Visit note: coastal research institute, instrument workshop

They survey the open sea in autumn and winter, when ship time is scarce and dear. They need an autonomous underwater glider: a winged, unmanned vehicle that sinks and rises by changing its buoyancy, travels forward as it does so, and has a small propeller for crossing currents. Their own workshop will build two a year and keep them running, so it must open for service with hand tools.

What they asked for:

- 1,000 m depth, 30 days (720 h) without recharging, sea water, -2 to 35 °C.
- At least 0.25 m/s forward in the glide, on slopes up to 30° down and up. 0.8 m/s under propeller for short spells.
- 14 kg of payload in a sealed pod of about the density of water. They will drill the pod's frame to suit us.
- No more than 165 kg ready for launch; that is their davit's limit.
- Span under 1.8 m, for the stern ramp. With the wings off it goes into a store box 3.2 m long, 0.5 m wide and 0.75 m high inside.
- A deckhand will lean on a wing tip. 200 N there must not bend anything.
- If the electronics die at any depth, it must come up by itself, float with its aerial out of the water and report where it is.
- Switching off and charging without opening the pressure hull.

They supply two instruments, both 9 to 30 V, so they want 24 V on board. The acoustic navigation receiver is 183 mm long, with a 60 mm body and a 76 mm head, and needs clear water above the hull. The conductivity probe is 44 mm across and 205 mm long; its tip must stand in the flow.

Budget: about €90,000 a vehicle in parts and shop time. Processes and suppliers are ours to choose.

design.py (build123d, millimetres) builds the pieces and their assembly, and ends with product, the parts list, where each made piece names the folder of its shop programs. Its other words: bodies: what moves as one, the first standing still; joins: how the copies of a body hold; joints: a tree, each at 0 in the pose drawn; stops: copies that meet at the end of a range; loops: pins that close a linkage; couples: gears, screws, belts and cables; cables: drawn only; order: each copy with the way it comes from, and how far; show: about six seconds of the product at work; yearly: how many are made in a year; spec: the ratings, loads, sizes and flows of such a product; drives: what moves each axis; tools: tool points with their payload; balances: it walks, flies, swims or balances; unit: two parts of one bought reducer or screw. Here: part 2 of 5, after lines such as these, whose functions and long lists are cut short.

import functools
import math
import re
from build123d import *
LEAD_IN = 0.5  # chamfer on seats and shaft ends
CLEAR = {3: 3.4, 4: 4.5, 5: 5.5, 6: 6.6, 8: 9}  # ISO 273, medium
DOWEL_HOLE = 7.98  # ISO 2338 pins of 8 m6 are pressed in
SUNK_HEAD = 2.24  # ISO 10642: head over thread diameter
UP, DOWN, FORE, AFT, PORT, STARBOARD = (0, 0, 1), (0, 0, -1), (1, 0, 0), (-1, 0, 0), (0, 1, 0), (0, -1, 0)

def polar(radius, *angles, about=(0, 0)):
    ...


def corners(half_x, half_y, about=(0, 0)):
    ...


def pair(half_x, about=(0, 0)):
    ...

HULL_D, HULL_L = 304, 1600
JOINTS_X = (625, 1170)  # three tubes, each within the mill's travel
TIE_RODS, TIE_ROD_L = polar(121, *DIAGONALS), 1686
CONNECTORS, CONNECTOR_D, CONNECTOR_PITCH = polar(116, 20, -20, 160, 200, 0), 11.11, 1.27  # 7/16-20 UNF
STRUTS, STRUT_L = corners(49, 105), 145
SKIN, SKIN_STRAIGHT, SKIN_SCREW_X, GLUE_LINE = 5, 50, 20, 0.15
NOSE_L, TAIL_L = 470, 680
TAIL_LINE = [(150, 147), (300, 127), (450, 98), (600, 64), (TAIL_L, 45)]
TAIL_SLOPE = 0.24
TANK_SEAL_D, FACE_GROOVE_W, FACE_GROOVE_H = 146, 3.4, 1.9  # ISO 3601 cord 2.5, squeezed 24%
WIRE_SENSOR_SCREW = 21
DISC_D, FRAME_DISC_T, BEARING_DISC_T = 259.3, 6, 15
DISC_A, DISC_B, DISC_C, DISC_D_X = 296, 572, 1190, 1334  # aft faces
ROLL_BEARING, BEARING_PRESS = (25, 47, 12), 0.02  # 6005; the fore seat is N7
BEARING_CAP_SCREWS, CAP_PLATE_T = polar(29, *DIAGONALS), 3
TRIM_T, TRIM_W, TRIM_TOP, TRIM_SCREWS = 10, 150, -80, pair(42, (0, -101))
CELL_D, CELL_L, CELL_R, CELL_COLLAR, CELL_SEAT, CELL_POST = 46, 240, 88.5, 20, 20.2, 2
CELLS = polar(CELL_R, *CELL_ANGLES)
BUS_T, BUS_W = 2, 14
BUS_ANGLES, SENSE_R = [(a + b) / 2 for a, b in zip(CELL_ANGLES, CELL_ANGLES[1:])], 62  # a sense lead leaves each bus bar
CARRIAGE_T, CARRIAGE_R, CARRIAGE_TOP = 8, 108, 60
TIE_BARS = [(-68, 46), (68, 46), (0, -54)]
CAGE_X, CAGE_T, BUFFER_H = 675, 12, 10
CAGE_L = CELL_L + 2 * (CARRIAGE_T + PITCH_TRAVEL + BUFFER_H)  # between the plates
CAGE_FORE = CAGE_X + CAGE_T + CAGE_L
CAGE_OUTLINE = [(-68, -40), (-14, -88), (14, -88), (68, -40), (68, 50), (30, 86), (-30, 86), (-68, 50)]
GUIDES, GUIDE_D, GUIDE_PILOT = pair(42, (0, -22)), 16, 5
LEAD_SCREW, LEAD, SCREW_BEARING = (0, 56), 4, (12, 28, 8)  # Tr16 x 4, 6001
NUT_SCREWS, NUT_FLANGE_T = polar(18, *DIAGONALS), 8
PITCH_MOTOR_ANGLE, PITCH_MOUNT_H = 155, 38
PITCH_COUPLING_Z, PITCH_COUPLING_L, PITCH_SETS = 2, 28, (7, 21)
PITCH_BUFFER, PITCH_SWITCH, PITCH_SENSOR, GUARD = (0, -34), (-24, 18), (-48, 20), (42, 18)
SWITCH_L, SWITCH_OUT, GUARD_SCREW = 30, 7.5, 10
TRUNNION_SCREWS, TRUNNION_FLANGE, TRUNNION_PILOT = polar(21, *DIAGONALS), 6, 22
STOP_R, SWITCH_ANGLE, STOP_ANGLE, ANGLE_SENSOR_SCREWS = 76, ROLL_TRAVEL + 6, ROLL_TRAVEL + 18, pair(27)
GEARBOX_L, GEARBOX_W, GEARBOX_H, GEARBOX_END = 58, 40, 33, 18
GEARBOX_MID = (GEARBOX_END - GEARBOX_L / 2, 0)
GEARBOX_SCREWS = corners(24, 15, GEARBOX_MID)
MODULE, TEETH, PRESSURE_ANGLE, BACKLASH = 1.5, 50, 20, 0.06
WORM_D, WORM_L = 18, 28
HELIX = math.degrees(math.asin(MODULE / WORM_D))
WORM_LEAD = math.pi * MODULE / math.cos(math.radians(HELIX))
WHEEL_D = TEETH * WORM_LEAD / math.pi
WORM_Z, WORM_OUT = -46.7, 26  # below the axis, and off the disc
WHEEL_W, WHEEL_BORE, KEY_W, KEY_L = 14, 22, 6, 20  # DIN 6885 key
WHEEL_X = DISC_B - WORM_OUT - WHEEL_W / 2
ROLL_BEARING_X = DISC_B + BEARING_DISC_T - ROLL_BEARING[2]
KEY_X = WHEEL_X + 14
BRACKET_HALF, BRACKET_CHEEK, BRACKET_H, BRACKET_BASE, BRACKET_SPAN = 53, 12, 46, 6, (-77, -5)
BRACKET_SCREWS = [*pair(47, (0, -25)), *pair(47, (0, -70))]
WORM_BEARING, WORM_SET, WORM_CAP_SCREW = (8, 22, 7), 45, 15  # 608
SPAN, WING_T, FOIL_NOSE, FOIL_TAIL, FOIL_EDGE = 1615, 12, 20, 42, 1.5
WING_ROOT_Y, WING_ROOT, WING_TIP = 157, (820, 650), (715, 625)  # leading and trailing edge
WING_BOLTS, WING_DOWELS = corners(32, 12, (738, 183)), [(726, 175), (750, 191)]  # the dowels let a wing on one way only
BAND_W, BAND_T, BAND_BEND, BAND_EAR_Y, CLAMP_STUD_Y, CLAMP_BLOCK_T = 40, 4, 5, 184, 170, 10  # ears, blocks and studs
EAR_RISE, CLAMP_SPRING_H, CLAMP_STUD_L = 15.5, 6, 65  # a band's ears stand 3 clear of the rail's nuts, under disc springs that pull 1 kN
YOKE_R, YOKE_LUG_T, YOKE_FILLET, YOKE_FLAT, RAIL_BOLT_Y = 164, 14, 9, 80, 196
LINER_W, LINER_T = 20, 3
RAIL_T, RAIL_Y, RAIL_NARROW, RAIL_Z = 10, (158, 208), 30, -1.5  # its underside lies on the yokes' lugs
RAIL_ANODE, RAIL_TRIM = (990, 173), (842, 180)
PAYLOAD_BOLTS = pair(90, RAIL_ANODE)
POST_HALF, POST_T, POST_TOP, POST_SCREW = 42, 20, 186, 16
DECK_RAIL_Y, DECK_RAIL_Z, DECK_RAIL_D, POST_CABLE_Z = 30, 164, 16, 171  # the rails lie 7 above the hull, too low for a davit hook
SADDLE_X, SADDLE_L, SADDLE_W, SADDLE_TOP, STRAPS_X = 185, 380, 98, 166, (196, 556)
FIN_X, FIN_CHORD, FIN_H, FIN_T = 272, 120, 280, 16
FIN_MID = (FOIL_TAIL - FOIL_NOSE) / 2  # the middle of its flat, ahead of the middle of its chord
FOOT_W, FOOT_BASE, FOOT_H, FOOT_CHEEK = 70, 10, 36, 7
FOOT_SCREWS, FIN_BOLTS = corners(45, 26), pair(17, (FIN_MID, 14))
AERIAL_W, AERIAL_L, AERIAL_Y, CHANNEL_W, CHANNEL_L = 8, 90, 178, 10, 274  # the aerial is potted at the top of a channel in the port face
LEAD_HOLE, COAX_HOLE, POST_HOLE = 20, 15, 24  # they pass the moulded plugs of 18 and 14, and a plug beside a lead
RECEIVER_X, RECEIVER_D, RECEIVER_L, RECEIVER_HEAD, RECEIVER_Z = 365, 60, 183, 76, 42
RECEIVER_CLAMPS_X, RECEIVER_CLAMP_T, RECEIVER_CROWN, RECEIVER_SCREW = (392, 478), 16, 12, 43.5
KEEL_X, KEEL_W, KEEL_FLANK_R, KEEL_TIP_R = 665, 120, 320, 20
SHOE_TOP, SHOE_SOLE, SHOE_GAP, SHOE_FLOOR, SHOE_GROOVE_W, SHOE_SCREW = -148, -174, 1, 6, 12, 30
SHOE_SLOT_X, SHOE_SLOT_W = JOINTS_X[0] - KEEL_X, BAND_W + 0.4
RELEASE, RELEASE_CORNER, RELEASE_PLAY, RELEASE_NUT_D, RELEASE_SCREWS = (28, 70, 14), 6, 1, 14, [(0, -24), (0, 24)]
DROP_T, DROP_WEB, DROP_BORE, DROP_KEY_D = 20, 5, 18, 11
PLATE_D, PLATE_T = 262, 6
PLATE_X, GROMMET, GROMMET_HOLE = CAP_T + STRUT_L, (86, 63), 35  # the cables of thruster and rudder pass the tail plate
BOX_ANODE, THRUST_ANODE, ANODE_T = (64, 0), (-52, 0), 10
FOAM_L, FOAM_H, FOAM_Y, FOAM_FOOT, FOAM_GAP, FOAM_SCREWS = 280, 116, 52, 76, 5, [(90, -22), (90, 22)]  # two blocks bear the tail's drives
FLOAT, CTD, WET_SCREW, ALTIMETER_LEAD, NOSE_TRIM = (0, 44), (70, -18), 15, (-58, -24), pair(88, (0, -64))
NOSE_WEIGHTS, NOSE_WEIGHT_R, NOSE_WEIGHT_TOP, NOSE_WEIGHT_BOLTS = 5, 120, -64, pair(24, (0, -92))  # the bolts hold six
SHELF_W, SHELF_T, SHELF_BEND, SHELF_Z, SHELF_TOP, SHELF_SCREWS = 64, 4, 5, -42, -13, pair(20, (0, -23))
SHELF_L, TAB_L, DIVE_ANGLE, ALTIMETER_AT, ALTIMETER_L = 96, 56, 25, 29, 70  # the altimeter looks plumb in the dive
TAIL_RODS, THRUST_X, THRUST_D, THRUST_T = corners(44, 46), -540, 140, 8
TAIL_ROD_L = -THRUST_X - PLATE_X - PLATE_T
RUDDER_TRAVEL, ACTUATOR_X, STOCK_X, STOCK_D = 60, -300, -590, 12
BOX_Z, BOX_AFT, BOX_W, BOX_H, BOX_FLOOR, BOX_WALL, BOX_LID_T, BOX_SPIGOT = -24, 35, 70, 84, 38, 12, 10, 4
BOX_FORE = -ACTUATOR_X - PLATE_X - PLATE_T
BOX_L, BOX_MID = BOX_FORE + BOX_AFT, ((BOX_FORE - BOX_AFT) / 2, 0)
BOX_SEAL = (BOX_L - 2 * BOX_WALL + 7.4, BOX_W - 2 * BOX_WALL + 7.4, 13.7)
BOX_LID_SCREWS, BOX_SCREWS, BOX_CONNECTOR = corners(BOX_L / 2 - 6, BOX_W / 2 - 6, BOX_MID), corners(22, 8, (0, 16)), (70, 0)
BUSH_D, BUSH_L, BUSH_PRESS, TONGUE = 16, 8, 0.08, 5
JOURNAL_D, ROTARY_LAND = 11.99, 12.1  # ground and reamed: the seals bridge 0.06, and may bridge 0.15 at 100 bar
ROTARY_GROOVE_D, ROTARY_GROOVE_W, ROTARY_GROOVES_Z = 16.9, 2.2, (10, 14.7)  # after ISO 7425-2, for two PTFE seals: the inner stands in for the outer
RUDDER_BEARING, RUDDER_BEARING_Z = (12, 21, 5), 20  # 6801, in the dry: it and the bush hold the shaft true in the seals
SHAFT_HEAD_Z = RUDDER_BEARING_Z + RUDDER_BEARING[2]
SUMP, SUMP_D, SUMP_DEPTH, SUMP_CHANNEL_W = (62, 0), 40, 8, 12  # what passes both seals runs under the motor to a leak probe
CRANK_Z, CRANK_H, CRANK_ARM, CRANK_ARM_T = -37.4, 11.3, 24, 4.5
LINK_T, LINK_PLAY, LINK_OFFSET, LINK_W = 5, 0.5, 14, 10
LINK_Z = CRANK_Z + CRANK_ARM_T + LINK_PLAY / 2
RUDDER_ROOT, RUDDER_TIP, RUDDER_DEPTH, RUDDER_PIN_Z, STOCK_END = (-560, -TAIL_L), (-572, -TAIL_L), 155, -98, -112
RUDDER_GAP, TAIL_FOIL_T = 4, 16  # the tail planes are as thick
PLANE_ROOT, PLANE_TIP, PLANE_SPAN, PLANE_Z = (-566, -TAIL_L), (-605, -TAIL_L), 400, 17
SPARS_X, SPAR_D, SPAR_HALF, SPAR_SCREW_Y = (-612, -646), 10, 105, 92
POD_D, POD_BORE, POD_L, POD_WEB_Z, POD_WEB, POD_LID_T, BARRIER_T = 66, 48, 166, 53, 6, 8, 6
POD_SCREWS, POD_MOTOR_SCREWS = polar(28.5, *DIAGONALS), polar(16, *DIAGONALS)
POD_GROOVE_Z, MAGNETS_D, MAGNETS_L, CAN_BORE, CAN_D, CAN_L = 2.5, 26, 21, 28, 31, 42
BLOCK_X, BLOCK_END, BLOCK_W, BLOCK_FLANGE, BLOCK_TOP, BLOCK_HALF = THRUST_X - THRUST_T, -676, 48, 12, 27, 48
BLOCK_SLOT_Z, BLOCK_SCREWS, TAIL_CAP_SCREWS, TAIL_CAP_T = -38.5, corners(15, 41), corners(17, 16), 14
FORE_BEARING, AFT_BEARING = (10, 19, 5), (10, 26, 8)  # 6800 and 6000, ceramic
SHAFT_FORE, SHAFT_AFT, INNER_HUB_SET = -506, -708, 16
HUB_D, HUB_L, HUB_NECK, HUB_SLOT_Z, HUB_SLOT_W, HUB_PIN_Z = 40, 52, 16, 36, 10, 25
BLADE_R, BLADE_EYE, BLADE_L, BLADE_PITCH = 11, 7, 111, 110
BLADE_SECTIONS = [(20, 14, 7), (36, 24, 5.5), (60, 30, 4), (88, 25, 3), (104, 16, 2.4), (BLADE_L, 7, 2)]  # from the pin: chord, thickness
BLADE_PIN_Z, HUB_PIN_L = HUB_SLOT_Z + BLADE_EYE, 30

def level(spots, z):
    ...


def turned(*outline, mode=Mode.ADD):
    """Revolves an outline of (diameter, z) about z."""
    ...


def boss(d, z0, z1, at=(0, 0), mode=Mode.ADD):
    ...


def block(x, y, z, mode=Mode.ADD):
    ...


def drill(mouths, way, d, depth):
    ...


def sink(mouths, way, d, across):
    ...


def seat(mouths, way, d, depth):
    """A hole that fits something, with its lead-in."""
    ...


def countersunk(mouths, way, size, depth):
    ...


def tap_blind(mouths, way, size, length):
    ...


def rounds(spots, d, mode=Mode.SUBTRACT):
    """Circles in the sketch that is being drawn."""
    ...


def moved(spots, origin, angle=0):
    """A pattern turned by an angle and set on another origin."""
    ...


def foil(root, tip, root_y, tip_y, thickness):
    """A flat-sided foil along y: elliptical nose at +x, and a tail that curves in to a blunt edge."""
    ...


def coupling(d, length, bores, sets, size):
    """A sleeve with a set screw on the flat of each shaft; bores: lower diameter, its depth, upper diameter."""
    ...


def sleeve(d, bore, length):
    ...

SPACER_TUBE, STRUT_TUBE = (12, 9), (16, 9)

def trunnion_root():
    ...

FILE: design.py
def make_aft_trunnion():
    journal, wheel, clip = (CAGE_X - x for x in (DISC_B + BEARING_DISC_T, ROLL_BEARING_X + 0.3, WHEEL_X))
    end, wheel_seat = clip + 5, WHEEL_BORE - 0.02
    with BuildPart() as trunnion:
        turned((14, -4), *trunnion_root(), (30, journal), (25, journal), (25, wheel - LEAD_IN), (24, wheel), (wheel_seat, wheel), (wheel_seat, clip), (21, clip), (21, clip + 1.3),
               (wheel_seat, clip + 1.3), (wheel_seat, end - LEAD_IN), (WHEEL_BORE - 1, end), (14, end), (12, end - 1), (12, -3))  # DIN 471 groove; the bore is the cables' way
        drill(level(TRUNNION_SCREWS, 0), UP, CLEAR[5], TRUNNION_FLANGE)
        with BuildSketch(Plane.XZ.offset(3.5 - WHEEL_BORE / 2)):
            with Locations((0, CAGE_X - KEY_X)):
                SlotOverall(KEY_L, KEY_W, rotation=90)
        extrude(amount=-KEY_W, mode=Mode.SUBTRACT)
    return trunnion.part


FORE_TRUNNION_L = DISC_C + ROLL_BEARING[2] - CAGE_FORE - CAGE_T


def make_fore_trunnion():
    journal, end = FORE_TRUNNION_L - ROLL_BEARING[2] - 1, FORE_TRUNNION_L  # it floats in its bearing
    with BuildPart() as trunnion:
        turned((0, -4), *trunnion_root(), (30, journal), (24.98, journal), (24.98, end - LEAD_IN), (24, end), (6.1, end), (6.1, end - 3), (0, end - 3))
        drill(level(TRUNNION_SCREWS, 0), UP, CLEAR[5], TRUNNION_FLANGE)
    return trunnion.part


def cage_plate(outer, inward):
    """outer: the z of the face that takes the trunnion."""
    inner, outward = CAGE_T - outer, tuple(-v for v in inward)
    with BuildSketch() as outline:
        Polygon(*CAGE_OUTLINE, align=None)
        fillet(outline.vertices(), 12)
    extrude(outline.sketch, CAGE_T)
    seat([(0, 0, outer)], inward, TRUNNION_PILOT, CAGE_T)
    drill(level(TRUNNION_SCREWS, 0), UP, 5, CAGE_T)
    drill(level(GUIDES, 0), UP, CLEAR[6], CAGE_T)
    seat(level(GUIDES, inner), outward, 12, GUIDE_PILOT + 1)
    drill([(*PITCH_BUFFER, 0)], UP, 4, CAGE_T)


PITCH_MOTOR_SCREWS, PITCH_SENSOR_SCREWS = moved(GEARBOX_SCREWS, LEAD_SCREW, PITCH_MOTOR_ANGLE), moved(pair(WIRE_SENSOR_SCREW), PITCH_SENSOR, 90)
CAGE_CABLE_HOLES = [(55, 8), (-34, 62)]


def make_aft_cage_plate():
    with BuildPart() as plate:
        cage_plate(0, UP)
        drill([(*LEAD_SCREW, 0)], UP, SCREW_BEARING[1] - 4, CAGE_T)
        seat([(*LEAD_SCREW, 0)], UP, SCREW_BEARING[1], SCREW_BEARING[2])
        drill(level([*PITCH_MOTOR_SCREWS, PITCH_SENSOR], 0), UP, CLEAR[4], CAGE_T)
        drill(level(PITCH_SENSOR_SCREWS, 0), UP, 3, CAGE_T)
        drill(level(CAGE_CABLE_HOLES, 0), UP, 12, CAGE_T)
    return plate.part


def make_fore_cage_plate():
    with BuildPart() as plate:
        cage_plate(CAGE_T, DOWN)
        seat([(*LEAD_SCREW, CAGE_T)], DOWN, SCREW_BEARING[1], CAGE_T)
        seat([(0, -STOP_R, CAGE_T)], DOWN, DOWEL_HOLE, CAGE_T)
    return plate.part


def make_guide_rod():
    end = [(0, 14 - GUIDE_PILOT), (5, 14 - GUIDE_PILOT), (5, 11 - GUIDE_PILOT), (6, 11 - GUIDE_PILOT), (6, -GUIDE_PILOT), (11, -GUIDE_PILOT), (11.97, LEAD_IN - GUIDE_PILOT), (11.97, 0), (GUIDE_D - 1, 0), (GUIDE_D, LEAD_IN)]
    with BuildPart() as rod:
        turned(*end, *[(d, CAGE_L - z) for d, z in end[::-1]])
    return rod.part


GUARD_SCREWS = moved(pair(GUARD_SCREW), GUARD, 90)


def make_carriage_plate():
    """An insulator: it holds the cells by their collars, and no metal but the bus bars touches two of them."""
    with BuildPart() as plate:
        with BuildSketch() as outline:
            Circle(CARRIAGE_R)
            with Locations((0, CARRIAGE_TOP)):
                Rectangle(2 * CARRIAGE_R, CARRIAGE_R, align=(Align.CENTER, Align.MIN), mode=Mode.SUBTRACT)
            rounds([LEAD_SCREW], 52, Mode.ADD)
            fillet(outline.vertices().filter_by(lambda v: abs(v.Y - CARRIAGE_TOP) < 0.01), 6)
        extrude(amount=CARRIAGE_T)
        drill(level([*CELLS, (0, 0)], 0), UP, CELL_SEAT, CARRIAGE_T)
        drill(level(TIE_BARS, 0), UP, CLEAR[6], CARRIAGE_T)
        for z, way in ((0, UP), (CARRIAGE_T, DOWN)):
            seat(level(GUIDES, z), way, GUIDE_D + 2, CARRIAGE_T)
        seat([(*LEAD_SCREW, CARRIAGE_T)], DOWN, 26.2, CARRIAGE_T)
        drill(level(moved(NUT_SCREWS, LEAD_SCREW), 0), UP, 5, CARRIAGE_T)
        drill([(*PITCH_SWITCH, 0)], UP, 8, CARRIAGE_T)  # M8 x 1
        drill(level(GUARD_SCREWS, 0), UP, CLEAR[3], CARRIAGE_T)
        drill([(*PITCH_SENSOR, 0)], UP, 3, CARRIAGE_T)  # the draw-wire's end
        drill(level(polar(SENSE_R, *BUS_ANGLES), 0), UP, CLEAR[6], CARRIAGE_T)
    return plate.part


def tapped_bar(d, length):
    """A bar with an M6 hole in each end."""
    end = [(0, 19), (5, 19), (5, 16), (6, 16), (6, 0), (d - 1, 0), (d, LEAD_IN)]
    with BuildPart() as bar:
        turned(*end, *[(across, length - z) for across, z in end[::-1]])
    return bar.part


def make_tie_bar():
    return tapped_bar(12, CELL_L)


BUS_L = math.dist(*CELLS[:2])


def make_bus_bar():
    with BuildPart() as bar:
        with BuildSketch():
            SlotCenterToCenter(BUS_L, BUS_W)
            rounds(pair(BUS_L / 2), CLEAR[5])
        extrude(amount=BUS_T)
    return bar.part


def make_pitch_motor_mount():
    with BuildPart() as mount:
        with BuildSketch():
            with Locations(GEARBOX_MID):
                RectangleRounded(GEARBOX_L, GEARBOX_W, 4)
        extrude(amount=PITCH_MOUNT_H)
        drill([(0, 0, 0)], UP, SCREW_BEARING[1] - 4, PITCH_MOUNT_H)  # its rim holds the fixed bearing in
        drill(level(GEARBOX_SCREWS, 0), UP, CLEAR[4], PITCH_MOUNT_H)
        drill([(GEARBOX_END, 0, PITCH_COUPLING_Z + z) for z in PITCH_SETS], AFT, 6.6, GEARBOX_END)
    return mount.part


def make_pitch_coupling():
    return coupling(20, PITCH_COUPLING_L, (8, 14, 8), PITCH_SETS, 4)


# Roll gear

WORM_TIP, WORM_ROOT = WORM_D + 2 * MODULE, WORM_D - 2.5 * MODULE


def worm_gap(diameter):
    """The width of the worm's groove at a diameter."""
    return WORM_LEAD / 2 + BACKLASH + (diameter - WORM_D) * math.tan(math.radians(PRESSURE_ANGLE))


def worm_outline():
    clip, journal, end = -BRACKET_HALF, WORM_BEARING[2] - BRACKET_HALF, BRACKET_HALF - 2
    thread, relief = WORM_L / 2, WORM_L / 2 + 9
    return [(0, clip - 3), (7, clip - 3), (8, clip - 2.5), (8, clip - 0.9), (7.6, clip - 0.9), (7.6, clip), (8, clip), (8, journal), (12, journal), (12, -thread), (WORM_TIP, -thread), (WORM_TIP, thread),
            (13, thread), (13, relief), (18, relief), (18, end - LEAD_IN), (17, end), (9, end), (8, end - LEAD_IN), (8, end - 15), (7.8, end - 15), (7.8, end - 16.5), (0, end - 16.5)]


def make_worm():
    over = WORM_TIP + 1
    with BuildPart() as turn:
        with BuildSketch(Plane.XZ):
            Polygon(*[(d / 2, side * worm_gap(d) / 2) for d, side in ((WORM_ROOT, -1), (over, -1), (over, 1), (WORM_ROOT, 1))], align=None)
        sweep(path=Edge.make_helix(WORM_LEAD, WORM_LEAD, WORM_D / 2), is_frenet=True)
    with BuildPart() as worm:
        turned(*worm_outline())
        for k in range(-4, 4):
            add(turn.part.moved(Pos(0, 0, k * WORM_LEAD)), mode=Mode.SUBTRACT)
        drill([(0, 9, WORM_SET)], STARBOARD, 4, 9)
    return worm.part


WHEEL_L, WHEEL_TIP = ROLL_BEARING_X - WHEEL_X, WHEEL_D + 2 * MODULE


def wheel_outline():
    return [(WHEEL_BORE + 1, 0), (WHEEL_TIP, 0), (WHEEL_TIP, WHEEL_W), (32, WHEEL_W), (32, WHEEL_L - LEAD_IN), (31, WHEEL_L), (WHEEL_BORE + 1, WHEEL_L), (WHEEL_BORE, WHEEL_L - LEAD_IN), (WHEEL_BORE, LEAD_IN)]


def make_worm_wheel():
    pressure = math.atan(math.tan(math.radians(PRESSURE_ANGLE)) / math.cos(math.radians(HELIX)))
    base, root, over = WHEEL_D / 2 * math.cos(pressure), WHEEL_D / 2 - 1.25 * MODULE, WHEEL_TIP / 2 + 0.3
    involute = lambda angle: math.tan(angle) - angle
    half_gap = lambda r: math.degrees(math.pi / (2 * TEETH) + BACKLASH / WHEEL_D + involute(math.acos(base / r)) - involute(pressure))
    twist = math.degrees(WHEEL_W * math.tan(math.radians(HELIX)) / WHEEL_D)
    with BuildPart() as gap:
        for z, turn in ((0, -twist), (WHEEL_W, twist)):
            with BuildSketch(Plane.XY.offset(z)):
                with BuildLine():
                    flanks = [ThreePointArc(*[polar(r, turn + side * half_gap(r))[0] for r in (root, WHEEL_D / 2, over)]) for side in (1, -1)]
                    for end in (0, 1):
                        Line(flanks[0] @ end, flanks[1] @ end)
                make_face()
        loft(ruled=True)
    with BuildPart() as wheel:
        turned(*wheel_outline())
        with PolarLocations(0, TEETH):
            add(gap.part, mode=Mode.SUBTRACT)
        block((0, WHEEL_BORE / 2 + 2.8), (-KEY_W / 2, KEY_W / 2), (0, WHEEL_L), Mode.SUBTRACT)
    return wheel.part


def make_worm_bracket():
    """It stands on the aft bearing disc: the motor on its -x cheek, the worm's bearing in the other."""
    inside = BRACKET_HALF - BRACKET_CHEEK
    with BuildPart() as bracket:
        with BuildSketch():
            with Locations((0, sum(BRACKET_SPAN) / 2)):
                RectangleRounded(2 * BRACKET_HALF, BRACKET_SPAN[1] - BRACKET_SPAN[0], 2)
            Circle(19, mode=Mode.SUBTRACT)
        extrude(amount=BRACKET_H)
        block((-inside, inside), BRACKET_SPAN, (BRACKET_BASE, BRACKET_H), Mode.SUBTRACT)
        drill(level(BRACKET_SCREWS, 0), UP, CLEAR[5], BRACKET_H)
        drill([(-BRACKET_HALF, WORM_Z, WORM_OUT)], FORE, WORM_TIP + 1, BRACKET_CHEEK)
        drill([(BRACKET_HALF, WORM_Z, WORM_OUT)], AFT, WORM_BEARING[1] - 4, BRACKET_CHEEK)
        seat([(BRACKET_HALF, WORM_Z, WORM_OUT)], AFT, WORM_BEARING[1], WORM_BEARING[2])
        drill([(-BRACKET_HALF, WORM_Z - x, WORM_OUT + y) for x, y in GEARBOX_SCREWS], FORE, CLEAR[4], BRACKET_CHEEK)
        drill([(BRACKET_HALF, WORM_Z - x, WORM_OUT + y) for x, y in GEARBOX_SCREWS], AFT, CLEAR[5], BRACKET_CHEEK)  # for the key of the motor's screws
        drill([(BRACKET_HALF, WORM_Z, WORM_OUT + side * WORM_CAP_SCREW) for side in (-1, 1)], AFT, 3, BRACKET_CHEEK)
        drill([(-WORM_SET, WORM_Z, BRACKET_H)], DOWN, CLEAR[4], BRACKET_H - WORM_OUT)  # for the key of the worm's set screw
    return bracket.part


def make_worm_bearing_cap():
    with BuildPart() as cap:
        with BuildSketch():
            RectangleRounded(2 * WORM_CAP_SCREW + 10, 26, 5)
            Circle(WORM_BEARING[1] / 2 - 2, mode=Mode.SUBTRACT)
            rounds(pair(WORM_CAP_SCREW), CLEAR[3])
        extrude(amount=CAP_PLATE_T)
    return cap.part


# Wings and their clamps


def make_wing():
    with BuildPart() as wing:
        foil(WING_ROOT, WING_TIP, WING_ROOT_Y, SPAN / 2, WING_T)
        drill(level(WING_BOLTS, WING_T / 2), DOWN, CLEAR[8], WING_T)
        drill(level(WING_DOWELS, WING_T / 2), DOWN, 8.2, WING_T)
    return wing.part


def make_wing_rail():
    aft, fore, (inner, outer) = JOINTS_X[0] - BAND_W / 2, JOINTS_X[1] + BAND_W / 2, RAIL_Y
    waist = inner + RAIL_NARROW
    with BuildPart() as rail:
        with BuildSketch(Plane.XY.offset(-RAIL_T / 2)) as outline:
            Polygon((aft, inner), (fore, inner), (fore, outer), (fore - BAND_W - 10, outer), (fore - BAND_W - 60, waist), (WING_ROOT[0] + 60, waist), (WING_ROOT[0], outer), (aft, outer), align=None)
            fillet(outline.vertices(), 8)
        extrude(amount=RAIL_T)
        drill([(x, y, RAIL_T / 2) for x in JOINTS_X for y in (CLAMP_STUD_Y, RAIL_BOLT_Y)], DOWN, CLEAR[8], RAIL_T)
        drill([(*RAIL_ANODE, RAIL_T / 2)], DOWN, 6, RAIL_T)
        drill(level([*WING_BOLTS, *PAYLOAD_BOLTS], RAIL_T / 2), DOWN, CLEAR[8], RAIL_T)
        drill([(*RAIL_TRIM, RAIL_T / 2)], DOWN, CLEAR[6], RAIL_T)
        for side in (1, -1):
            seat(level(WING_DOWELS, side * RAIL_T / 2), (0, 0, -side), DOWEL_HOLE, RAIL_T)
    return rail.part


def make_wing_yoke():
    """The wings' spar: it carries their root moments round under the hull, and yields at 230 N m against the 130 of a push of 200 N on a tip. The aft one's flat takes the keel"""
    flank = 2 * math.degrees(math.atan(YOKE_FLAT / 2 / YOKE_R))
    with BuildPart() as yoke:
        with BuildSketch() as outline:
            Circle(YOKE_R)
            Polygon((0, 0), *polar(YOKE_R, -90 - flank), *pair(YOKE_FLAT / 2, (0, -YOKE_R)), *polar(YOKE_R, flank - 90), align=None)
            with Locations((0, RAIL_Z)):
                Rectangle(2 * RAIL_Y[1], YOKE_LUG_T, align=(Align.CENTER, Align.MAX))
                Rectangle(2 * RAIL_Y[1], HULL_D, align=(Align.CENTER, Align.MIN), mode=Mode.SUBTRACT)
            Circle(HULL_D / 2, mode=Mode.SUBTRACT)
            fillet(outline.vertices().filter_by(lambda v: abs(v.Y - RAIL_Z + YOKE_LUG_T) < 0.01 and abs(v.X) < YOKE_R), YOKE_FILLET)
        extrude(amount=BAND_W / 2, both=True)
        drill(level(pair(CLAMP_STUD_Y, (0, RAIL_Z)), 0), STARBOARD, 8, YOKE_LUG_T + YOKE_FILLET)
        drill(level(pair(RAIL_BOLT_Y, (0, RAIL_Z)), 0), STARBOARD, CLEAR[8], YOKE_LUG_T)
        drill(level(pair(SHOE_SCREW, (0, -YOKE_R)), 0), PORT, 6, 20)
    return yoke.part


BAND_FOOT = math.degrees(math.asin((EAR_RISE + BAND_T + BAND_BEND) / (HULL_D / 2 + BAND_T + BAND_BEND)))  # where the hoop turns into an ear
POST_SCREW_ANGLES = tuple(90 + side * math.degrees(POST_SCREW / (HULL_D / 2)) for side in (-1, 1))


def band_face(radius, ear_z):
    """The line of one face of a band, from one ear's tip over the crown to the other's."""
    (bend,), (foot,) = polar(HULL_D / 2 + BAND_T + BAND_BEND, BAND_FOOT), polar(radius, BAND_FOOT)
    with BuildLine() as face:
        ear = Line((BAND_EAR_Y, ear_z), (bend[0], ear_z))
        turn = TangentArc(ear @ 1, foot, tangent=ear % 1)
        mirror([ear, turn], Plane.YZ)
        CenterArc((0, 0), radius, BAND_FOOT, 180 - 2 * BAND_FOOT)
    return face.line


def make_clamp_band():
    with BuildPart() as band:
        with BuildSketch():
            with BuildLine():
                for rise in (0, BAND_T):
                    add(band_face(HULL_D / 2 + rise, EAR_RISE + rise))
                for x in (-BAND_EAR_Y, BAND_EAR_Y):
                    Line((x, EAR_RISE), (x, EAR_RISE + BAND_T))
            make_face()
        extrude(amount=BAND_W / 2, both=True)
        drill(level(pair(CLAMP_STUD_Y), 0), PORT, CLEAR[8], EAR_RISE + 2 * BAND_T)
        for angle in POST_SCREW_ANGLES:
            outward = (*polar(1, angle)[0], 0)
            drill([(*polar(HULL_D / 2 - 1, angle)[0], 0)], outward, CLEAR[4], 2 * BAND_T)
            sink([(*polar(HULL_D / 2 - 0.2, angle)[0], 0)], outward, CLEAR[4], SUNK_HEAD * 4 + 0.6)
    return band.part


def make_clamp_block():
    """It lies on a band's ear with its nose in the bend, and takes the stud's pull to the hoop. z = 0 is its sole."""
    nose = polar(HULL_D / 2 + BAND_T + BAND_BEND, BAND_FOOT)[0][0] - BAND_BEND
    with BuildPart() as piece:
        block((-BAND_W / 2, BAND_W / 2), (round(nose + 0.1, 1), BAND_EAR_Y), (0, CLAMP_BLOCK_T))
        fillet(piece.edges().filter_by(Axis.X).group_by(Axis.Z)[0].sort_by(Axis.Y)[0], BAND_BEND)
        drill([(0, CLAMP_STUD_Y, 0)], UP, CLEAR[8], CLAMP_BLOCK_T)
    return piece.part


def make_clamp_liner():
    with BuildPart() as liner:
        with BuildSketch(Plane.XZ):
            with Locations((HULL_D / 2 - LINER_T / 2, 0)):
                Rectangle(LINER_T, LINER_W)
        revolve(axis=Axis.Z, revolution_arc=180 - 2 * BAND_FOOT)
    return liner.part


# Deck


def make_rail_post():
    seat_r = HULL_D / 2 + BAND_T
    with BuildPart() as post:
        with BuildSketch(Plane.XY.offset(-POST_T / 2)) as outline:
            with Locations((0, POST_TOP - 30)):
                RectangleRounded(2 * POST_HALF, 60, 10)
            Circle(seat_r, mode=Mode.SUBTRACT)
        extrude(amount=POST_T)
        drill(level(pair(DECK_RAIL_Y, (0, DECK_RAIL_Z)), POST_T / 2), DOWN, CLEAR[6], POST_T)
        drill([(0, POST_CABLE_Z, POST_T / 2)], DOWN, POST_HOLE, POST_T)
        for angle in POST_SCREW_ANGLES:
            tap_blind([(*polar(seat_r - 0.1, angle)[0], 0)], (*polar(1, angle)[0], 0), 4, 14)
    return post.part


DECK_RAIL_L = JOINTS_X[1] - JOINTS_X[0] - POST_T


def make_deck_rail():
    """It guards the receiver's lead, and lies too low for a hook, as it can't carry the glider. That is lifted in two slings round its tubes, outside the wing clamps."""
    return tapped_bar(DECK_RAIL_D, DECK_RAIL_L)


RECEIVER_SCREWS = [(x, side * RECEIVER_SCREW) for x in RECEIVER_CLAMPS_X for side in (-1, 1)]


def make_deck_saddle():
    with BuildPart() as saddle:
        block((SADDLE_X, SADDLE_X + SADDLE_L), (-SADDLE_W / 2, SADDLE_W / 2), (HULL_D / 2 - 6, SADDLE_TOP))
        drill([(SADDLE_X, 0, 0)], FORE, HULL_D, SADDLE_L)
        block((SADDLE_X, SADDLE_X + SADDLE_L), (-7, 7), (0, SADDLE_TOP - 6), Mode.SUBTRACT)  # the aerial cable's way
        drill([(FIN_X + FIN_MID, 0, SADDLE_TOP)], DOWN, 20, 10)
        drill(level(moved(FOOT_SCREWS, (FIN_X, 0)), SADDLE_TOP), DOWN, 6, 20)
        drill(level(RECEIVER_SCREWS, SADDLE_TOP), DOWN, 5, 20)
    return saddle.part


def make_fin_foot():
    cheek = FIN_T / 2 + 0.1
    with BuildPart() as foot:
        with BuildSketch():
            RectangleRounded(FIN_CHORD, FOOT_W, 8)
        extrude(amount=FOOT_BASE)
        for side in (-1, 1):
            block((FIN_MID - 32, FIN_MID + 32), (side * cheek, side * (cheek + FOOT_CHEEK)), (FOOT_BASE, FOOT_H))
        drill(level(FOOT_SCREWS, 0), UP, CLEAR[6], FOOT_BASE)
        drill([(FIN_MID, 0, 0)], UP, COAX_HOLE, FOOT_BASE)
        drill([(x, -FOOT_W / 2, FOOT_BASE + z) for x, z in FIN_BOLTS], PORT, CLEAR[6], FOOT_W)
    return foot.part


def aerial_channel(mode):
    with BuildSketch(Plane.XY.offset(-FIN_T / 2)) as channel:
        with Locations((FIN_MID, 0)):
            SlotOverall(2 * CHANNEL_L, CHANNEL_W, rotation=90)
            Rectangle(FIN_CHORD, FIN_H, align=(Align.CENTER, Align.MAX), mode=Mode.SUBTRACT)
    extrude(channel.sketch, (FIN_T + AERIAL_W) / 2, mode=mode)


def aerial_body(mode):
    block((FIN_MID - AERIAL_W / 2, FIN_MID + AERIAL_W / 2), (AERIAL_Y, AERIAL_Y + AERIAL_L), (-AERIAL_W / 2, AERIAL_W / 2), mode)


def make_fin():
    chord = (FIN_CHORD / 2, -FIN_CHORD / 2)
    with BuildPart() as fin:
        foil(chord, chord, 0, FIN_H, FIN_T)
        drill(level(FIN_BOLTS, FIN_T / 2), DOWN, CLEAR[6], FIN_T)
        aerial_channel(Mode.SUBTRACT)
    return fin.part


def make_aerial():
    with BuildPart() as aerial:
        aerial_body(Mode.ADD)
    return aerial.part


def make_potting():
    with BuildPart() as potting:
        aerial_channel(Mode.ADD)
        aerial_body(Mode.SUBTRACT)
        drill([(FIN_MID, 0, 0)], PORT, 3, AERIAL_Y)  # the aerial's lead
    return potting.part


def make_receiver_clamp():
    rim, top = RECEIVER_D / 2 + 6, RECEIVER_Z + RECEIVER_D / 2 + RECEIVER_CROWN
    with BuildPart() as clamp:
        with BuildSketch(Plane.XY.offset(-RECEIVER_CLAMP_T / 2)) as outline:
            with Locations((0, (top + RECEIVER_Z - rim) / 2)):
                SlotOverall(top - RECEIVER_Z + rim, 2 * rim, rotation=90)
            Rectangle(SADDLE_W, RECEIVER_Z, align=(Align.CENTER, Align.MIN))
            fillet(outline.vertices().filter_by(lambda v: abs(abs(v.X) - rim) < 0.01 and v.Y < RECEIVER_Z + 1), 3.2)
        extrude(amount=RECEIVER_CLAMP_T)
        seat([(0, RECEIVER_Z, RECEIVER_CLAMP_T / 2)], DOWN, RECEIVER_D + 0.3, RECEIVER_CLAMP_T)
        drill(level(pair(RECEIVER_SCREW), 0), PORT, CLEAR[5], RECEIVER_Z)
        drill([(0, top, 0)], STARBOARD, 6, rim)
    return clamp.part


# Frames under the fairings


def make_strut():
    return sleeve(*STRUT_TUBE, STRUT_L)


def strut_plate(windows):
    with BuildSketch() as outline:
        Circle(PLATE_D / 2)
        rounds(STRUTS, CLEAR[8])
        for spots, d in windows:
            rounds(spots, d)
    extrude(outline.sketch, PLATE_T)


BOX_PLATE_SCREWS = moved(BOX_SCREWS, (0, BOX_Z))


def make_tail_plate():
    with BuildPart() as plate:
        strut_plate([([(0, 88), (0, -80)], 60), (corners(*GROMMET), GROMMET_HOLE)])
        drill(level([*TAIL_RODS, *BOX_PLATE_SCREWS, *corners(*FOAM_SCREWS[1])], 0), UP, CLEAR[6], PLATE_T)
    return plate.part


WET_SCREWS = [spot for at in (FLOAT, CTD) for spot in pair(WET_SCREW, at)]


def make_nose_plate():
    with BuildPart() as plate:
        strut_plate([([(0, 96)], 50), (pair(88, (0, 44)), 44), ([FLOAT, CTD], LEAD_HOLE), ([ALTIMETER_LEAD], GROMMET_HOLE), (NOSE_WEIGHT_BOLTS, CLEAR[8])])
        drill(level(WET_SCREWS, 0), UP, CLEAR[5], PLATE_T)
        drill(level([*SHELF_SCREWS, *NOSE_TRIM], 0), UP, CLEAR[6], PLATE_T)
    return plate.part


TAB_ROOT = polar(SHELF_BEND + SHELF_T, DIVE_ANGLE - 90, about=(SHELF_L, SHELF_BEND + SHELF_T))[0]
TAB = Pos(TAB_ROOT[0], 0, TAB_ROOT[1]) * Rot(0, -DIVE_ANGLE, 0) * Pos(ALTIMETER_AT, 0)  # the altimeter's seat, under the shelf's tab


def make_nose_shelf():
    """It stands out from the nose plate along x. The altimeter hangs under its tilted tab."""
    outer = SHELF_BEND + SHELF_T
    with BuildPart() as shelf:
        with BuildSketch(Plane.XZ):
            with BuildLine():
                ends = []
                for rise in (0, SHELF_T):
                    flange = Line((rise, SHELF_TOP - SHELF_Z), (rise, outer))
                    heel = CenterArc((outer, outer), outer - rise, 180, 90)
                    knee = CenterArc((SHELF_L, outer), outer - rise, 270, DIVE_ANGLE)
                    Line(heel @ 1, knee @ 0)
                    ends.append((flange @ 0, PolarLine(knee @ 1, TAB_L, DIVE_ANGLE) @ 1))
                for under_side, top_side in zip(*ends):
                    Line(under_side, top_side)
            make_face()
        extrude(amount=SHELF_W / 2, both=True)
        drill([(0, y, z - SHELF_Z) for y, z in SHELF_SCREWS], FORE, CLEAR[6], SHELF_T)
        drill([(TAB * Pos(0, y)).position for y in (-WET_SCREW, WET_SCREW)], TAB.z_axis.direction, CLEAR[5], SHELF_T)
    return shelf.part


def make_nose_weight():
    with BuildPart() as weight:
        with BuildSketch() as outline:
            Circle(NOSE_WEIGHT_R)
            with Locations((0, NOSE_WEIGHT_TOP)):
                Rectangle(TRIM_W, NOSE_WEIGHT_R, align=(Align.CENTER, Align.MAX), mode=Mode.INTERSECT)
            rounds(STRUTS, 20)  # the strut screws pass
            fillet(outline.vertices().filter_by(lambda v: math.hypot(v.X, v.Y) > NOSE_WEIGHT_R - 0.01 or v.Y > NOSE_WEIGHT_TOP - 0.01), 4)
        extrude(amount=TRIM_T)
        drill(level(NOSE_WEIGHT_BOLTS, 0), UP, CLEAR[8], TRIM_T)
    return weight.part


def make_tail_rod():
    return tapped_bar(12, TAIL_ROD_L)

def make_thrust_plate():
    """z = 0 is its aft face."""
    with BuildPart() as plate:
        with BuildSketch():
            Circle(THRUST_D / 2)
            with Locations((THRUST_D / 2, LINK_Z + LINK_T / 2)):
                SlotOverall(100, 8, mode=Mode.SUBTRACT)  # the rudder link's way
        extrude(amount=THRUST_T)
        drill([(0, 0, 0)], UP, CAN_BORE, THRUST_T)
        drill([(*THRUST_ANODE, 0)], UP, 6, THRUST_T)
        countersunk(level(POD_SCREWS, 0), UP, 4, THRUST_T)
        drill(level(BLOCK_SCREWS, 0), UP, CLEAR[5], THRUST_T)
        drill(level(TAIL_RODS, 0), UP, CLEAR[6], THRUST_T)
    return plate.part


def make_tail_block():
    """It carries the propeller shaft, the rudder stock and the tail planes' spars."""
    web, lug = BLOCK_X - BLOCK_FLANGE, STOCK_X - 13
    with BuildPart() as body:
        with BuildSketch(Plane.XZ) as outline:
            Polygon((BLOCK_X, BLOCK_HALF), (web, BLOCK_HALF), (web, BLOCK_TOP), (BLOCK_END, BLOCK_TOP), (BLOCK_END, BOX_Z), (web, BOX_Z), (web, BLOCK_SLOT_Z), (lug, BLOCK_SLOT_Z),
                    (lug, -BLOCK_HALF), (BLOCK_X, -BLOCK_HALF), align=None)
            fillet(outline.vertices().filter_by(lambda v: abs(v.X - web) < 0.01 and v.Y < BLOCK_HALF - 1), 5.5)
        extrude(amount=BLOCK_W / 2, both=True)
        seat([(BLOCK_X, 0, 0)], AFT, FORE_BEARING[1], BLOCK_X - BLOCK_END)
        seat([(BLOCK_END, 0, 0)], FORE, AFT_BEARING[1], AFT_BEARING[2])
        tap_blind([(BLOCK_X, y, z) for y, z in BLOCK_SCREWS if z < 0], AFT, 5, 9)
        drill([(BLOCK_X, y, z) for y, z in BLOCK_SCREWS if z > 0], AFT, 5, BLOCK_FLANGE)  # tapped through the flange
        tap_blind([(BLOCK_END, y, z) for y, z in TAIL_CAP_SCREWS], FORE, 4, 10)
        seat([(STOCK_X, 0, -BLOCK_HALF)], UP, BUSH_D, BLOCK_HALF + BOX_Z + BUSH_L + 2)
        seat([(x, -BLOCK_W / 2, PLANE_Z) for x in SPARS_X], PORT, SPAR_D, BLOCK_W)
        drill([(x, 0, BLOCK_TOP) for x in SPARS_X], DOWN, 4, BLOCK_TOP - PLANE_Z)
    return body.part


def make_tail_cap():
    tip, spigot_l = 2 * TAIL_LINE[-1][1], TAIL_L + BLOCK_END + 0.5
    with BuildPart() as cap:
        turned((21, 0), (tip - 2 * SKIN - 2, 0), (tip - 2 * SKIN - 1, LEAD_IN), (tip - 2 * SKIN - 1, spigot_l), (tip, spigot_l), (tip - 2, spigot_l + 3), (tip - 26, TAIL_CAP_T), (21, TAIL_CAP_T))
        countersunk(level(TAIL_CAP_SCREWS, TAIL_CAP_T), DOWN, 4, TAIL_CAP_T)
    return cap.part


# Keel


def keel_outline():
    with BuildSketch(Plane.XY.offset(SHOE_SOLE)) as outline:
        for side, mode in ((1, Mode.ADD), (-1, Mode.INTERSECT)):
            rounds([(0, side * (KEEL_FLANK_R - KEEL_W / 2))], 2 * KEEL_FLANK_R, mode)
        fillet(outline.vertices(), KEEL_TIP_R)
    return outline.sketch


SHOE_SCREWS = [(SHOE_SLOT_X, side * SHOE_SCREW) for side in (-1, 1)]


def make_keel_shoe():
    """It is screwed to the yoke and houses the release. The groove across it lets the lead out and the sea in to the burn wire."""
    floor = SHOE_SOLE + SHOE_FLOOR
    with BuildPart() as shoe:
        extrude(keel_outline(), SHOE_TOP - SHOE_SOLE)
        drill([(-KEEL_FLANK_R, 0, 0)], FORE, HULL_D + 2 * SHOE_GAP, 2 * KEEL_FLANK_R)
        block((SHOE_SLOT_X - SHOE_SLOT_W / 2, SHOE_SLOT_X + SHOE_SLOT_W / 2), (-KEEL_W, KEEL_W), (-YOKE_R, 0), Mode.SUBTRACT)
        block((-SHOE_GROOVE_W / 2, SHOE_GROOVE_W / 2), (-KEEL_W, KEEL_W), (-YOKE_R, 0), Mode.SUBTRACT)
        with BuildSketch(Plane.XY.offset(floor)):
            RectangleRounded(RELEASE[0] + 2 * RELEASE_PLAY, RELEASE[1] + 2 * RELEASE_PLAY, RELEASE_CORNER + RELEASE_PLAY)
        extrude(amount=SHOE_TOP - floor, mode=Mode.SUBTRACT)
        drill([(0, 0, SHOE_SOLE)], UP, RELEASE_NUT_D + 2 * RELEASE_PLAY, SHOE_FLOOR)
        drill(level(RELEASE_SCREWS, SHOE_SOLE), UP, CLEAR[5], SHOE_FLOOR)
        countersunk(level(SHOE_SCREWS, SHOE_SOLE), UP, 6, -YOKE_R - SHOE_SOLE)
    return shoe.part


def make_drop_weight():
    """4.1 kg in water, against the 2.6 kg of a full dive. One screw, set with thread lock from below, draws it to the shoe by disc springs: at 1 kN its head lies 1 under the face.

    The domed heads of the release's screws keep it from turning, and slip out of their holes when the release lets its nut go.
    """
    with BuildPart() as weight:
        extrude(keel_outline(), -DROP_T)
        drill([(0, 0, SHOE_SOLE)], DOWN, CLEAR[8], DROP_WEB)
        drill([(0, 0, SHOE_SOLE - DROP_WEB)], DOWN, DROP_BORE, DROP_T)
        drill(level(RELEASE_SCREWS, SHOE_SOLE), DOWN, DROP_KEY_D, DROP_T)
    return weight.part


# Rudder and tail planes


RUDDER_MOTOR_SCREWS = [(-x, y) for x, y in GEARBOX_SCREWS]


def make_rudder_box():
    with BuildPart() as box:
        with BuildSketch():
            with Locations(BOX_MID):
                RectangleRounded(BOX_L, BOX_W, 5)
        extrude(amount=BOX_H)
        with BuildSketch(Plane.XY.offset(BOX_H)):
            with Locations(BOX_MID):
                RectangleRounded(BOX_L - 2 * BOX_WALL, BOX_W - 2 * BOX_WALL, 10)
        extrude(amount=BOX_FLOOR - BOX_H, mode=Mode.SUBTRACT)
        with BuildSketch(Plane.XY.offset(BOX_H)):
            with Locations(BOX_MID):
                for grow, mode in ((FACE_GROOVE_W, Mode.ADD), (-FACE_GROOVE_W, Mode.SUBTRACT)):
                    RectangleRounded(BOX_SEAL[0] + grow, BOX_SEAL[1] + grow, BOX_SEAL[2] + grow / 2, mode=mode)
        extrude(amount=-FACE_GROOVE_H, mode=Mode.SUBTRACT)
        drill([(0, 0, 0)], UP, ROTARY_LAND, BOX_FLOOR)
        seat([(0, 0, 0)], UP, BUSH_D, BUSH_L)
        drill([(0, 0, z) for z in ROTARY_GROOVES_Z], UP, ROTARY_GROOVE_D, ROTARY_GROOVE_W)
        drill([(0, 0, BOX_FLOOR)], DOWN, RUDDER_BEARING[1] + 1, BOX_FLOOR - SHAFT_HEAD_Z)
        drill([(0, 0, SHAFT_HEAD_Z)], DOWN, *RUDDER_BEARING[1:])
        drill([(0, 0, RUDDER_BEARING_Z)], DOWN, RUDDER_BEARING[1] - 4, LEAD_IN)  # clear of the inner ring
        drill([(*SUMP, BOX_FLOOR)], DOWN, SUMP_D, SUMP_DEPTH)
        block((0, SUMP[0]), (-SUMP_CHANNEL_W / 2, SUMP_CHANNEL_W / 2), (BOX_FLOOR - SUMP_DEPTH, BOX_FLOOR), Mode.SUBTRACT)
        tap_blind([(*SUMP, BOX_FLOOR - SUMP_DEPTH)], DOWN, 3, 6)
        tap_blind(level(RUDDER_MOTOR_SCREWS, BOX_FLOOR), DOWN, 4, 9)
        tap_blind(level(BOX_LID_SCREWS, BOX_H), DOWN, 4, 12)
        tap_blind([(BOX_FORE, y, z) for y, z in BOX_SCREWS], AFT, 6, 16)
        tap_blind([(*BOX_ANODE, 0)], UP, 6, 12)
    return box.part


def make_rudder_box_lid():
    with BuildPart() as lid:
        with BuildSketch():
            with Locations(BOX_MID):
                RectangleRounded(BOX_L, BOX_W, 5)
        extrude(amount=BOX_LID_T)
        with BuildSketch():
            with Locations(BOX_MID):
                RectangleRounded(BOX_L - 2 * BOX_WALL - 0.2, BOX_W - 2 * BOX_WALL - 0.2, 10)
        extrude(amount=-BOX_SPIGOT)  # it props the walls against the sea
        drill(level(BOX_LID_SCREWS, 0), UP, CLEAR[4], BOX_LID_T)
        drill([(*BOX_CONNECTOR, BOX_LID_T)], DOWN, CONNECTOR_D, BOX_LID_T + BOX_SPIGOT)
    return lid.part


SET_Z = CRANK_Z + CRANK_H / 2  # the cranks' set screws


def make_rudder_shaft():
    """The sea presses it in: a DIN 471 circlip under the crank hands that thrust through a PTFE washer to the bush's flange.

    It enters the seals by its slender tip, with a thin sleeve over the groove and the flat.
    """
    clip, head, top, d = CRANK_Z - BOX_Z, SHAFT_HEAD_Z + 0.2, BOX_FLOOR - 2, JOURNAL_D
    end = clip - 6.5
    with BuildPart() as shaft:
        turned((0, end), (d - 1.6, end), (d, end + 3), (d, clip - 1.1), (11.5, clip - 1.1), (11.5, clip), (d, clip), (d, head - 0.1), (16, head - 0.1), (16, top - LEAD_IN), (15, top), (0, top))
        block((-8, 8), (-TONGUE / 2 - 0.05, TONGUE / 2 + 0.05), (top - 9, top), Mode.SUBTRACT)
        block((-6, 6), (-6, -5), (SET_Z - BOX_Z - 3.5, SET_Z - BOX_Z + 3.5), Mode.SUBTRACT)
    return shaft.part


def make_rudder_stock():
    top, d = BOX_Z + BUSH_L, STOCK_D - 0.03
    with BuildPart() as stock:
        turned((0, STOCK_END), (d - 1, STOCK_END), (d, STOCK_END + LEAD_IN), (d, top - LEAD_IN), (d - 1, top), (0, top))
        block((-6, 6), (-6, -5), (SET_Z - 3.5, SET_Z + 3.5), Mode.SUBTRACT)
        drill([(0, -6, RUDDER_PIN_Z)], PORT, 4, 12)
    return stock.part


def make_stock_bush():
    """Pressed in, its bore closes by the interference; a crank lies on its flange and keeps it in."""
    bore, d = STOCK_D + BUSH_PRESS + 0.06, BUSH_D + BUSH_PRESS
    with BuildPart() as bush:
        turned((bore, -BUSH_L), (d - 0.6, -BUSH_L), (d, LEAD_IN - BUSH_L), (d, 0), (22, 0), (22, 1), (bore, 1))
    return bush.part


def make_crank():
    with BuildPart() as crank:
        with BuildSketch():
            lean = math.degrees(math.asin((11 - 6) / CRANK_ARM))
            Polygon(*polar(11, 180 - lean, lean), *polar(6, lean, 180 - lean, about=(0, CRANK_ARM)), align=None)
            rounds([(0, CRANK_ARM)], 12, Mode.ADD)
        extrude(amount=CRANK_ARM_T)
        boss(22, 0, CRANK_H)
        seat([(0, 0, CRANK_H)], DOWN, STOCK_D, CRANK_H)
        drill([(0, CRANK_ARM, 0)], UP, 4, CRANK_ARM_T)
        drill([(0, -11, CRANK_H / 2)], PORT, 5, 11)
    return crank.part


LINK_L = ACTUATOR_X - STOCK_X


def make_rudder_link():
    half, eye, outer = LINK_L / 2, 6, LINK_OFFSET + LINK_W
    with BuildPart() as link:
        with BuildSketch() as outline:
            Polygon((-half - eye, -eye), (-half + eye, -eye), (-half + eye, LINK_OFFSET), (half - eye, LINK_OFFSET), (half - eye, -eye), (half + eye, -eye), (half + eye, outer), (-half - eye, outer), align=None)
            fillet(outline.vertices(), 5)
        extrude(amount=LINK_T)
        drill(level(pair(half), 0), UP, 5.1, LINK_T)
    return link.part


def along_tail(gap):
    """Cuts a foil's root to the slope of the tail."""
    root_y = lambda x: TAIL_LINE[-1][1] + gap + TAIL_SLOPE * (x + TAIL_L)
    with BuildSketch() as root:
        Polygon((-TAIL_L - 10, 0), (THRUST_X, 0), (THRUST_X, root_y(THRUST_X)), (-TAIL_L - 10, root_y(-TAIL_L - 10)), align=None)
    extrude(root.sketch, TAIL_FOIL_T, both=True, mode=Mode.SUBTRACT)


def make_rudder():
    with BuildPart() as rudder:
        foil(RUDDER_ROOT, RUDDER_TIP, 40, RUDDER_DEPTH, TAIL_FOIL_T)
        along_tail(RUDDER_GAP)
        drill([(STOCK_X, 0, 0)], PORT, STOCK_D, 2 - STOCK_END)
        drill([(STOCK_X, -RUDDER_PIN_Z, TAIL_FOIL_T / 2)], DOWN, 4, TAIL_FOIL_T)
    return rudder.part


def tail_plane_blank():
    with BuildPart() as blank:
        foil(PLANE_ROOT, PLANE_TIP, 40, PLANE_SPAN / 2, TAIL_FOIL_T)
        along_tail(0.5)
    return blank.part


def make_tail_plane():
    with BuildPart() as plane:
        add(tail_plane_blank())
        drill([(x, 0, 0) for x in SPARS_X], PORT, SPAR_D + 0.1, SPAR_HALF + 2)
        drill([(SPARS_X[0], SPAR_SCREW_Y, TAIL_FOIL_T / 2)], DOWN, CLEAR[4], TAIL_FOIL_T)
    return plane.part


def make_spar():
    d = SPAR_D - 0.03
    with BuildPart() as spar:
        turned((0, -SPAR_HALF), (d - 1, -SPAR_HALF), (d, LEAD_IN - SPAR_HALF), (d, SPAR_HALF - LEAD_IN), (d - 1, SPAR_HALF), (0, SPAR_HALF))
        drill([(0, SPAR_D / 2, side * SPAR_SCREW_Y) for side in (-1, 1)], STARBOARD, 4, SPAR_D)
    return spar.part


# Thruster


def make_thruster_housing():
    with BuildPart() as housing:
        turned((POD_BORE + 1.6, 0), (POD_D, 0), (POD_D, POD_L), (POD_BORE + 1.6, POD_L), (POD_BORE, POD_L - 2), (POD_BORE, POD_WEB_Z + POD_WEB), (26.1, POD_WEB_Z + POD_WEB),
               (25.1, POD_WEB_Z + POD_WEB - LEAD_IN), (25.1, POD_WEB_Z), (POD_BORE, POD_WEB_Z), (POD_BORE, 2))
        drill(level(POD_MOTOR_SCREWS, POD_WEB_Z), UP, CLEAR[4], POD_WEB)
        tap_blind(level(POD_SCREWS, 0), UP, 4, 13)
        tap_blind(level(POD_SCREWS, POD_L), DOWN, 4, 13)
    return housing.part


def pod_plug(flange):
    """The outline of a flange with a spigot that seals in the thruster's bore: ISO 3601 cord 2.5, squeezed 20%."""
    d, groove = POD_BORE - 0.08, flange + POD_GROOVE_Z
    return [(POD_D, 0), (POD_D, flange), (d, flange), (d, groove), (POD_BORE - 4, groove), (POD_BORE - 4, groove + FACE_GROOVE_W), (d, groove + FACE_GROOVE_W), (d, flange + 8.5), (d - 1, flange + 9)]


def make_thruster_lid():
    with BuildPart() as lid:
        turned((CONNECTOR_D, 0), *pod_plug(POD_LID_T), (CONNECTOR_D, POD_LID_T + 9))
        drill(level(POD_SCREWS, 0), UP, CLEAR[4], POD_LID_T)
    return lid.part


def make_barrier():
    with BuildPart() as barrier:
        turned((CAN_BORE, 0), *pod_plug(BARRIER_T), (CAN_D, BARRIER_T + 9), (CAN_D, CAN_L - LEAD_IN), (CAN_D - 1, CAN_L), (0, CAN_L), (0, CAN_L - 3), (CAN_BORE, CAN_L - 3))
        drill(level(POD_SCREWS, 0), UP, CLEAR[4], BARRIER_T)
    return barrier.part


def make_propeller_shaft():
    """z runs aft from the tail block's fore face."""
    fore, aft, collar = BLOCK_X - SHAFT_FORE, BLOCK_X - SHAFT_AFT, (FORE_BEARING[2], BLOCK_X - BLOCK_END - AFT_BEARING[2])
    with BuildPart() as shaft:
        turned((0, fore), (9, fore), (9.99, fore + LEAD_IN), (9.99, collar[0]), (12, collar[0]), (12, collar[1]), (9.99, collar[1]), (9.99, aft - LEAD_IN), (9, aft), (0, aft))
        block((-5, 5), (4, 5), (-INNER_HUB_SET - 3.5, -INNER_HUB_SET + 3.5), Mode.SUBTRACT)
        drill([(0, 5, BLOCK_X - BLOCK_END + HUB_PIN_Z)], STARBOARD, 4, 10)
    return shaft.part


def make_propeller_hub():
    depth = BLOCK_END - SHAFT_AFT + 1
    with BuildPart() as hub:
        turned((11, 0), (14, 0), (14, HUB_NECK), (HUB_D, HUB_NECK), (HUB_D, HUB_L - 3), (HUB_D - 6, HUB_L), (0, HUB_L), (0, depth + 1), (9.8, depth + 1), (9.8, depth), (10, depth), (10, LEAD_IN))
        block((-HUB_D, HUB_D), (-HUB_SLOT_W / 2, HUB_SLOT_W / 2), (HUB_SLOT_Z, HUB_L), Mode.SUBTRACT)
        drill([(0, HUB_D / 2, HUB_PIN_Z), *[(side * BLADE_R, HUB_D / 2, BLADE_PIN_Z) for side in (-1, 1)]], STARBOARD, 4, HUB_D)
    return hub.part


def make_blade():
    """Folded it lies along z from its pin. Its heel stops it there, and its outer flank stops it when open."""
    half = HUB_SLOT_W / 2 - 0.3
    with BuildPart() as blade:
        with BuildSketch(Plane.XZ) as eye:
            Polygon((-BLADE_EYE, -BLADE_EYE), (BLADE_EYE, -BLADE_EYE), (BLADE_EYE, 14), (-BLADE_EYE, 14), align=None)
            fillet(eye.vertices().group_by(Axis.Y)[0].sort_by(Axis.X)[-1], BLADE_EYE)
            Circle(2.15, mode=Mode.SUBTRACT)
        extrude(amount=half, both=True)
        with BuildSketch(Plane.XY.offset(12)):
            Ellipse(4, half - 0.5)
        for z, chord, thickness in BLADE_SECTIONS:
            with BuildSketch(Plane.XY.offset(z)):
                Ellipse(thickness / 2, chord / 2, rotation=math.degrees(math.atan(BLADE_PITCH / (2 * math.pi * (BLADE_R + z)))))
        loft()
    return blade.part


# Standard parts: fasteners are A4 stainless and O-rings nitrile. Studs, set screws, and the screws of the tray, the keel and what moves go in with thread lock.

STANDARD = {
    "Tie rod": f"ROD M8x{TIE_ROD_L}", "Tie nut O-ring": "ORING 11.5x1.5", "Frame nut": "ISO7040 M8", "Hull O-ring": "ORING 274x5.33", "Fairing screw": "ISO10642 M5x16",
    "Barrel O-ring": "ORING 143x2.5", "Piston O-ring": "ORING 130x5.33", "Stern stay": "ROD M6x280", "Bow stay": "ROD M6x215", "Stay nut": "ISO7040 M6",
    "Wire sensor screw": "ISO4762 M3x8", "Bell screw": "ISO4762 M6x20", "Pump motor screw": "ISO4762 M5x16", "Pump set screw": "ISO4026 M5x8", "Bladder screw": "ISO10642 M5x25",
    "Pump O-ring": "ORING 21.5x1.5", "Pump nose O-ring": "ORING 17.5x1.5", "Valve O-ring": "ORING 6.5x1.5", "Base O-ring": "ORING 173x2.5", "Harness screw": "ISO4762 M3x8",
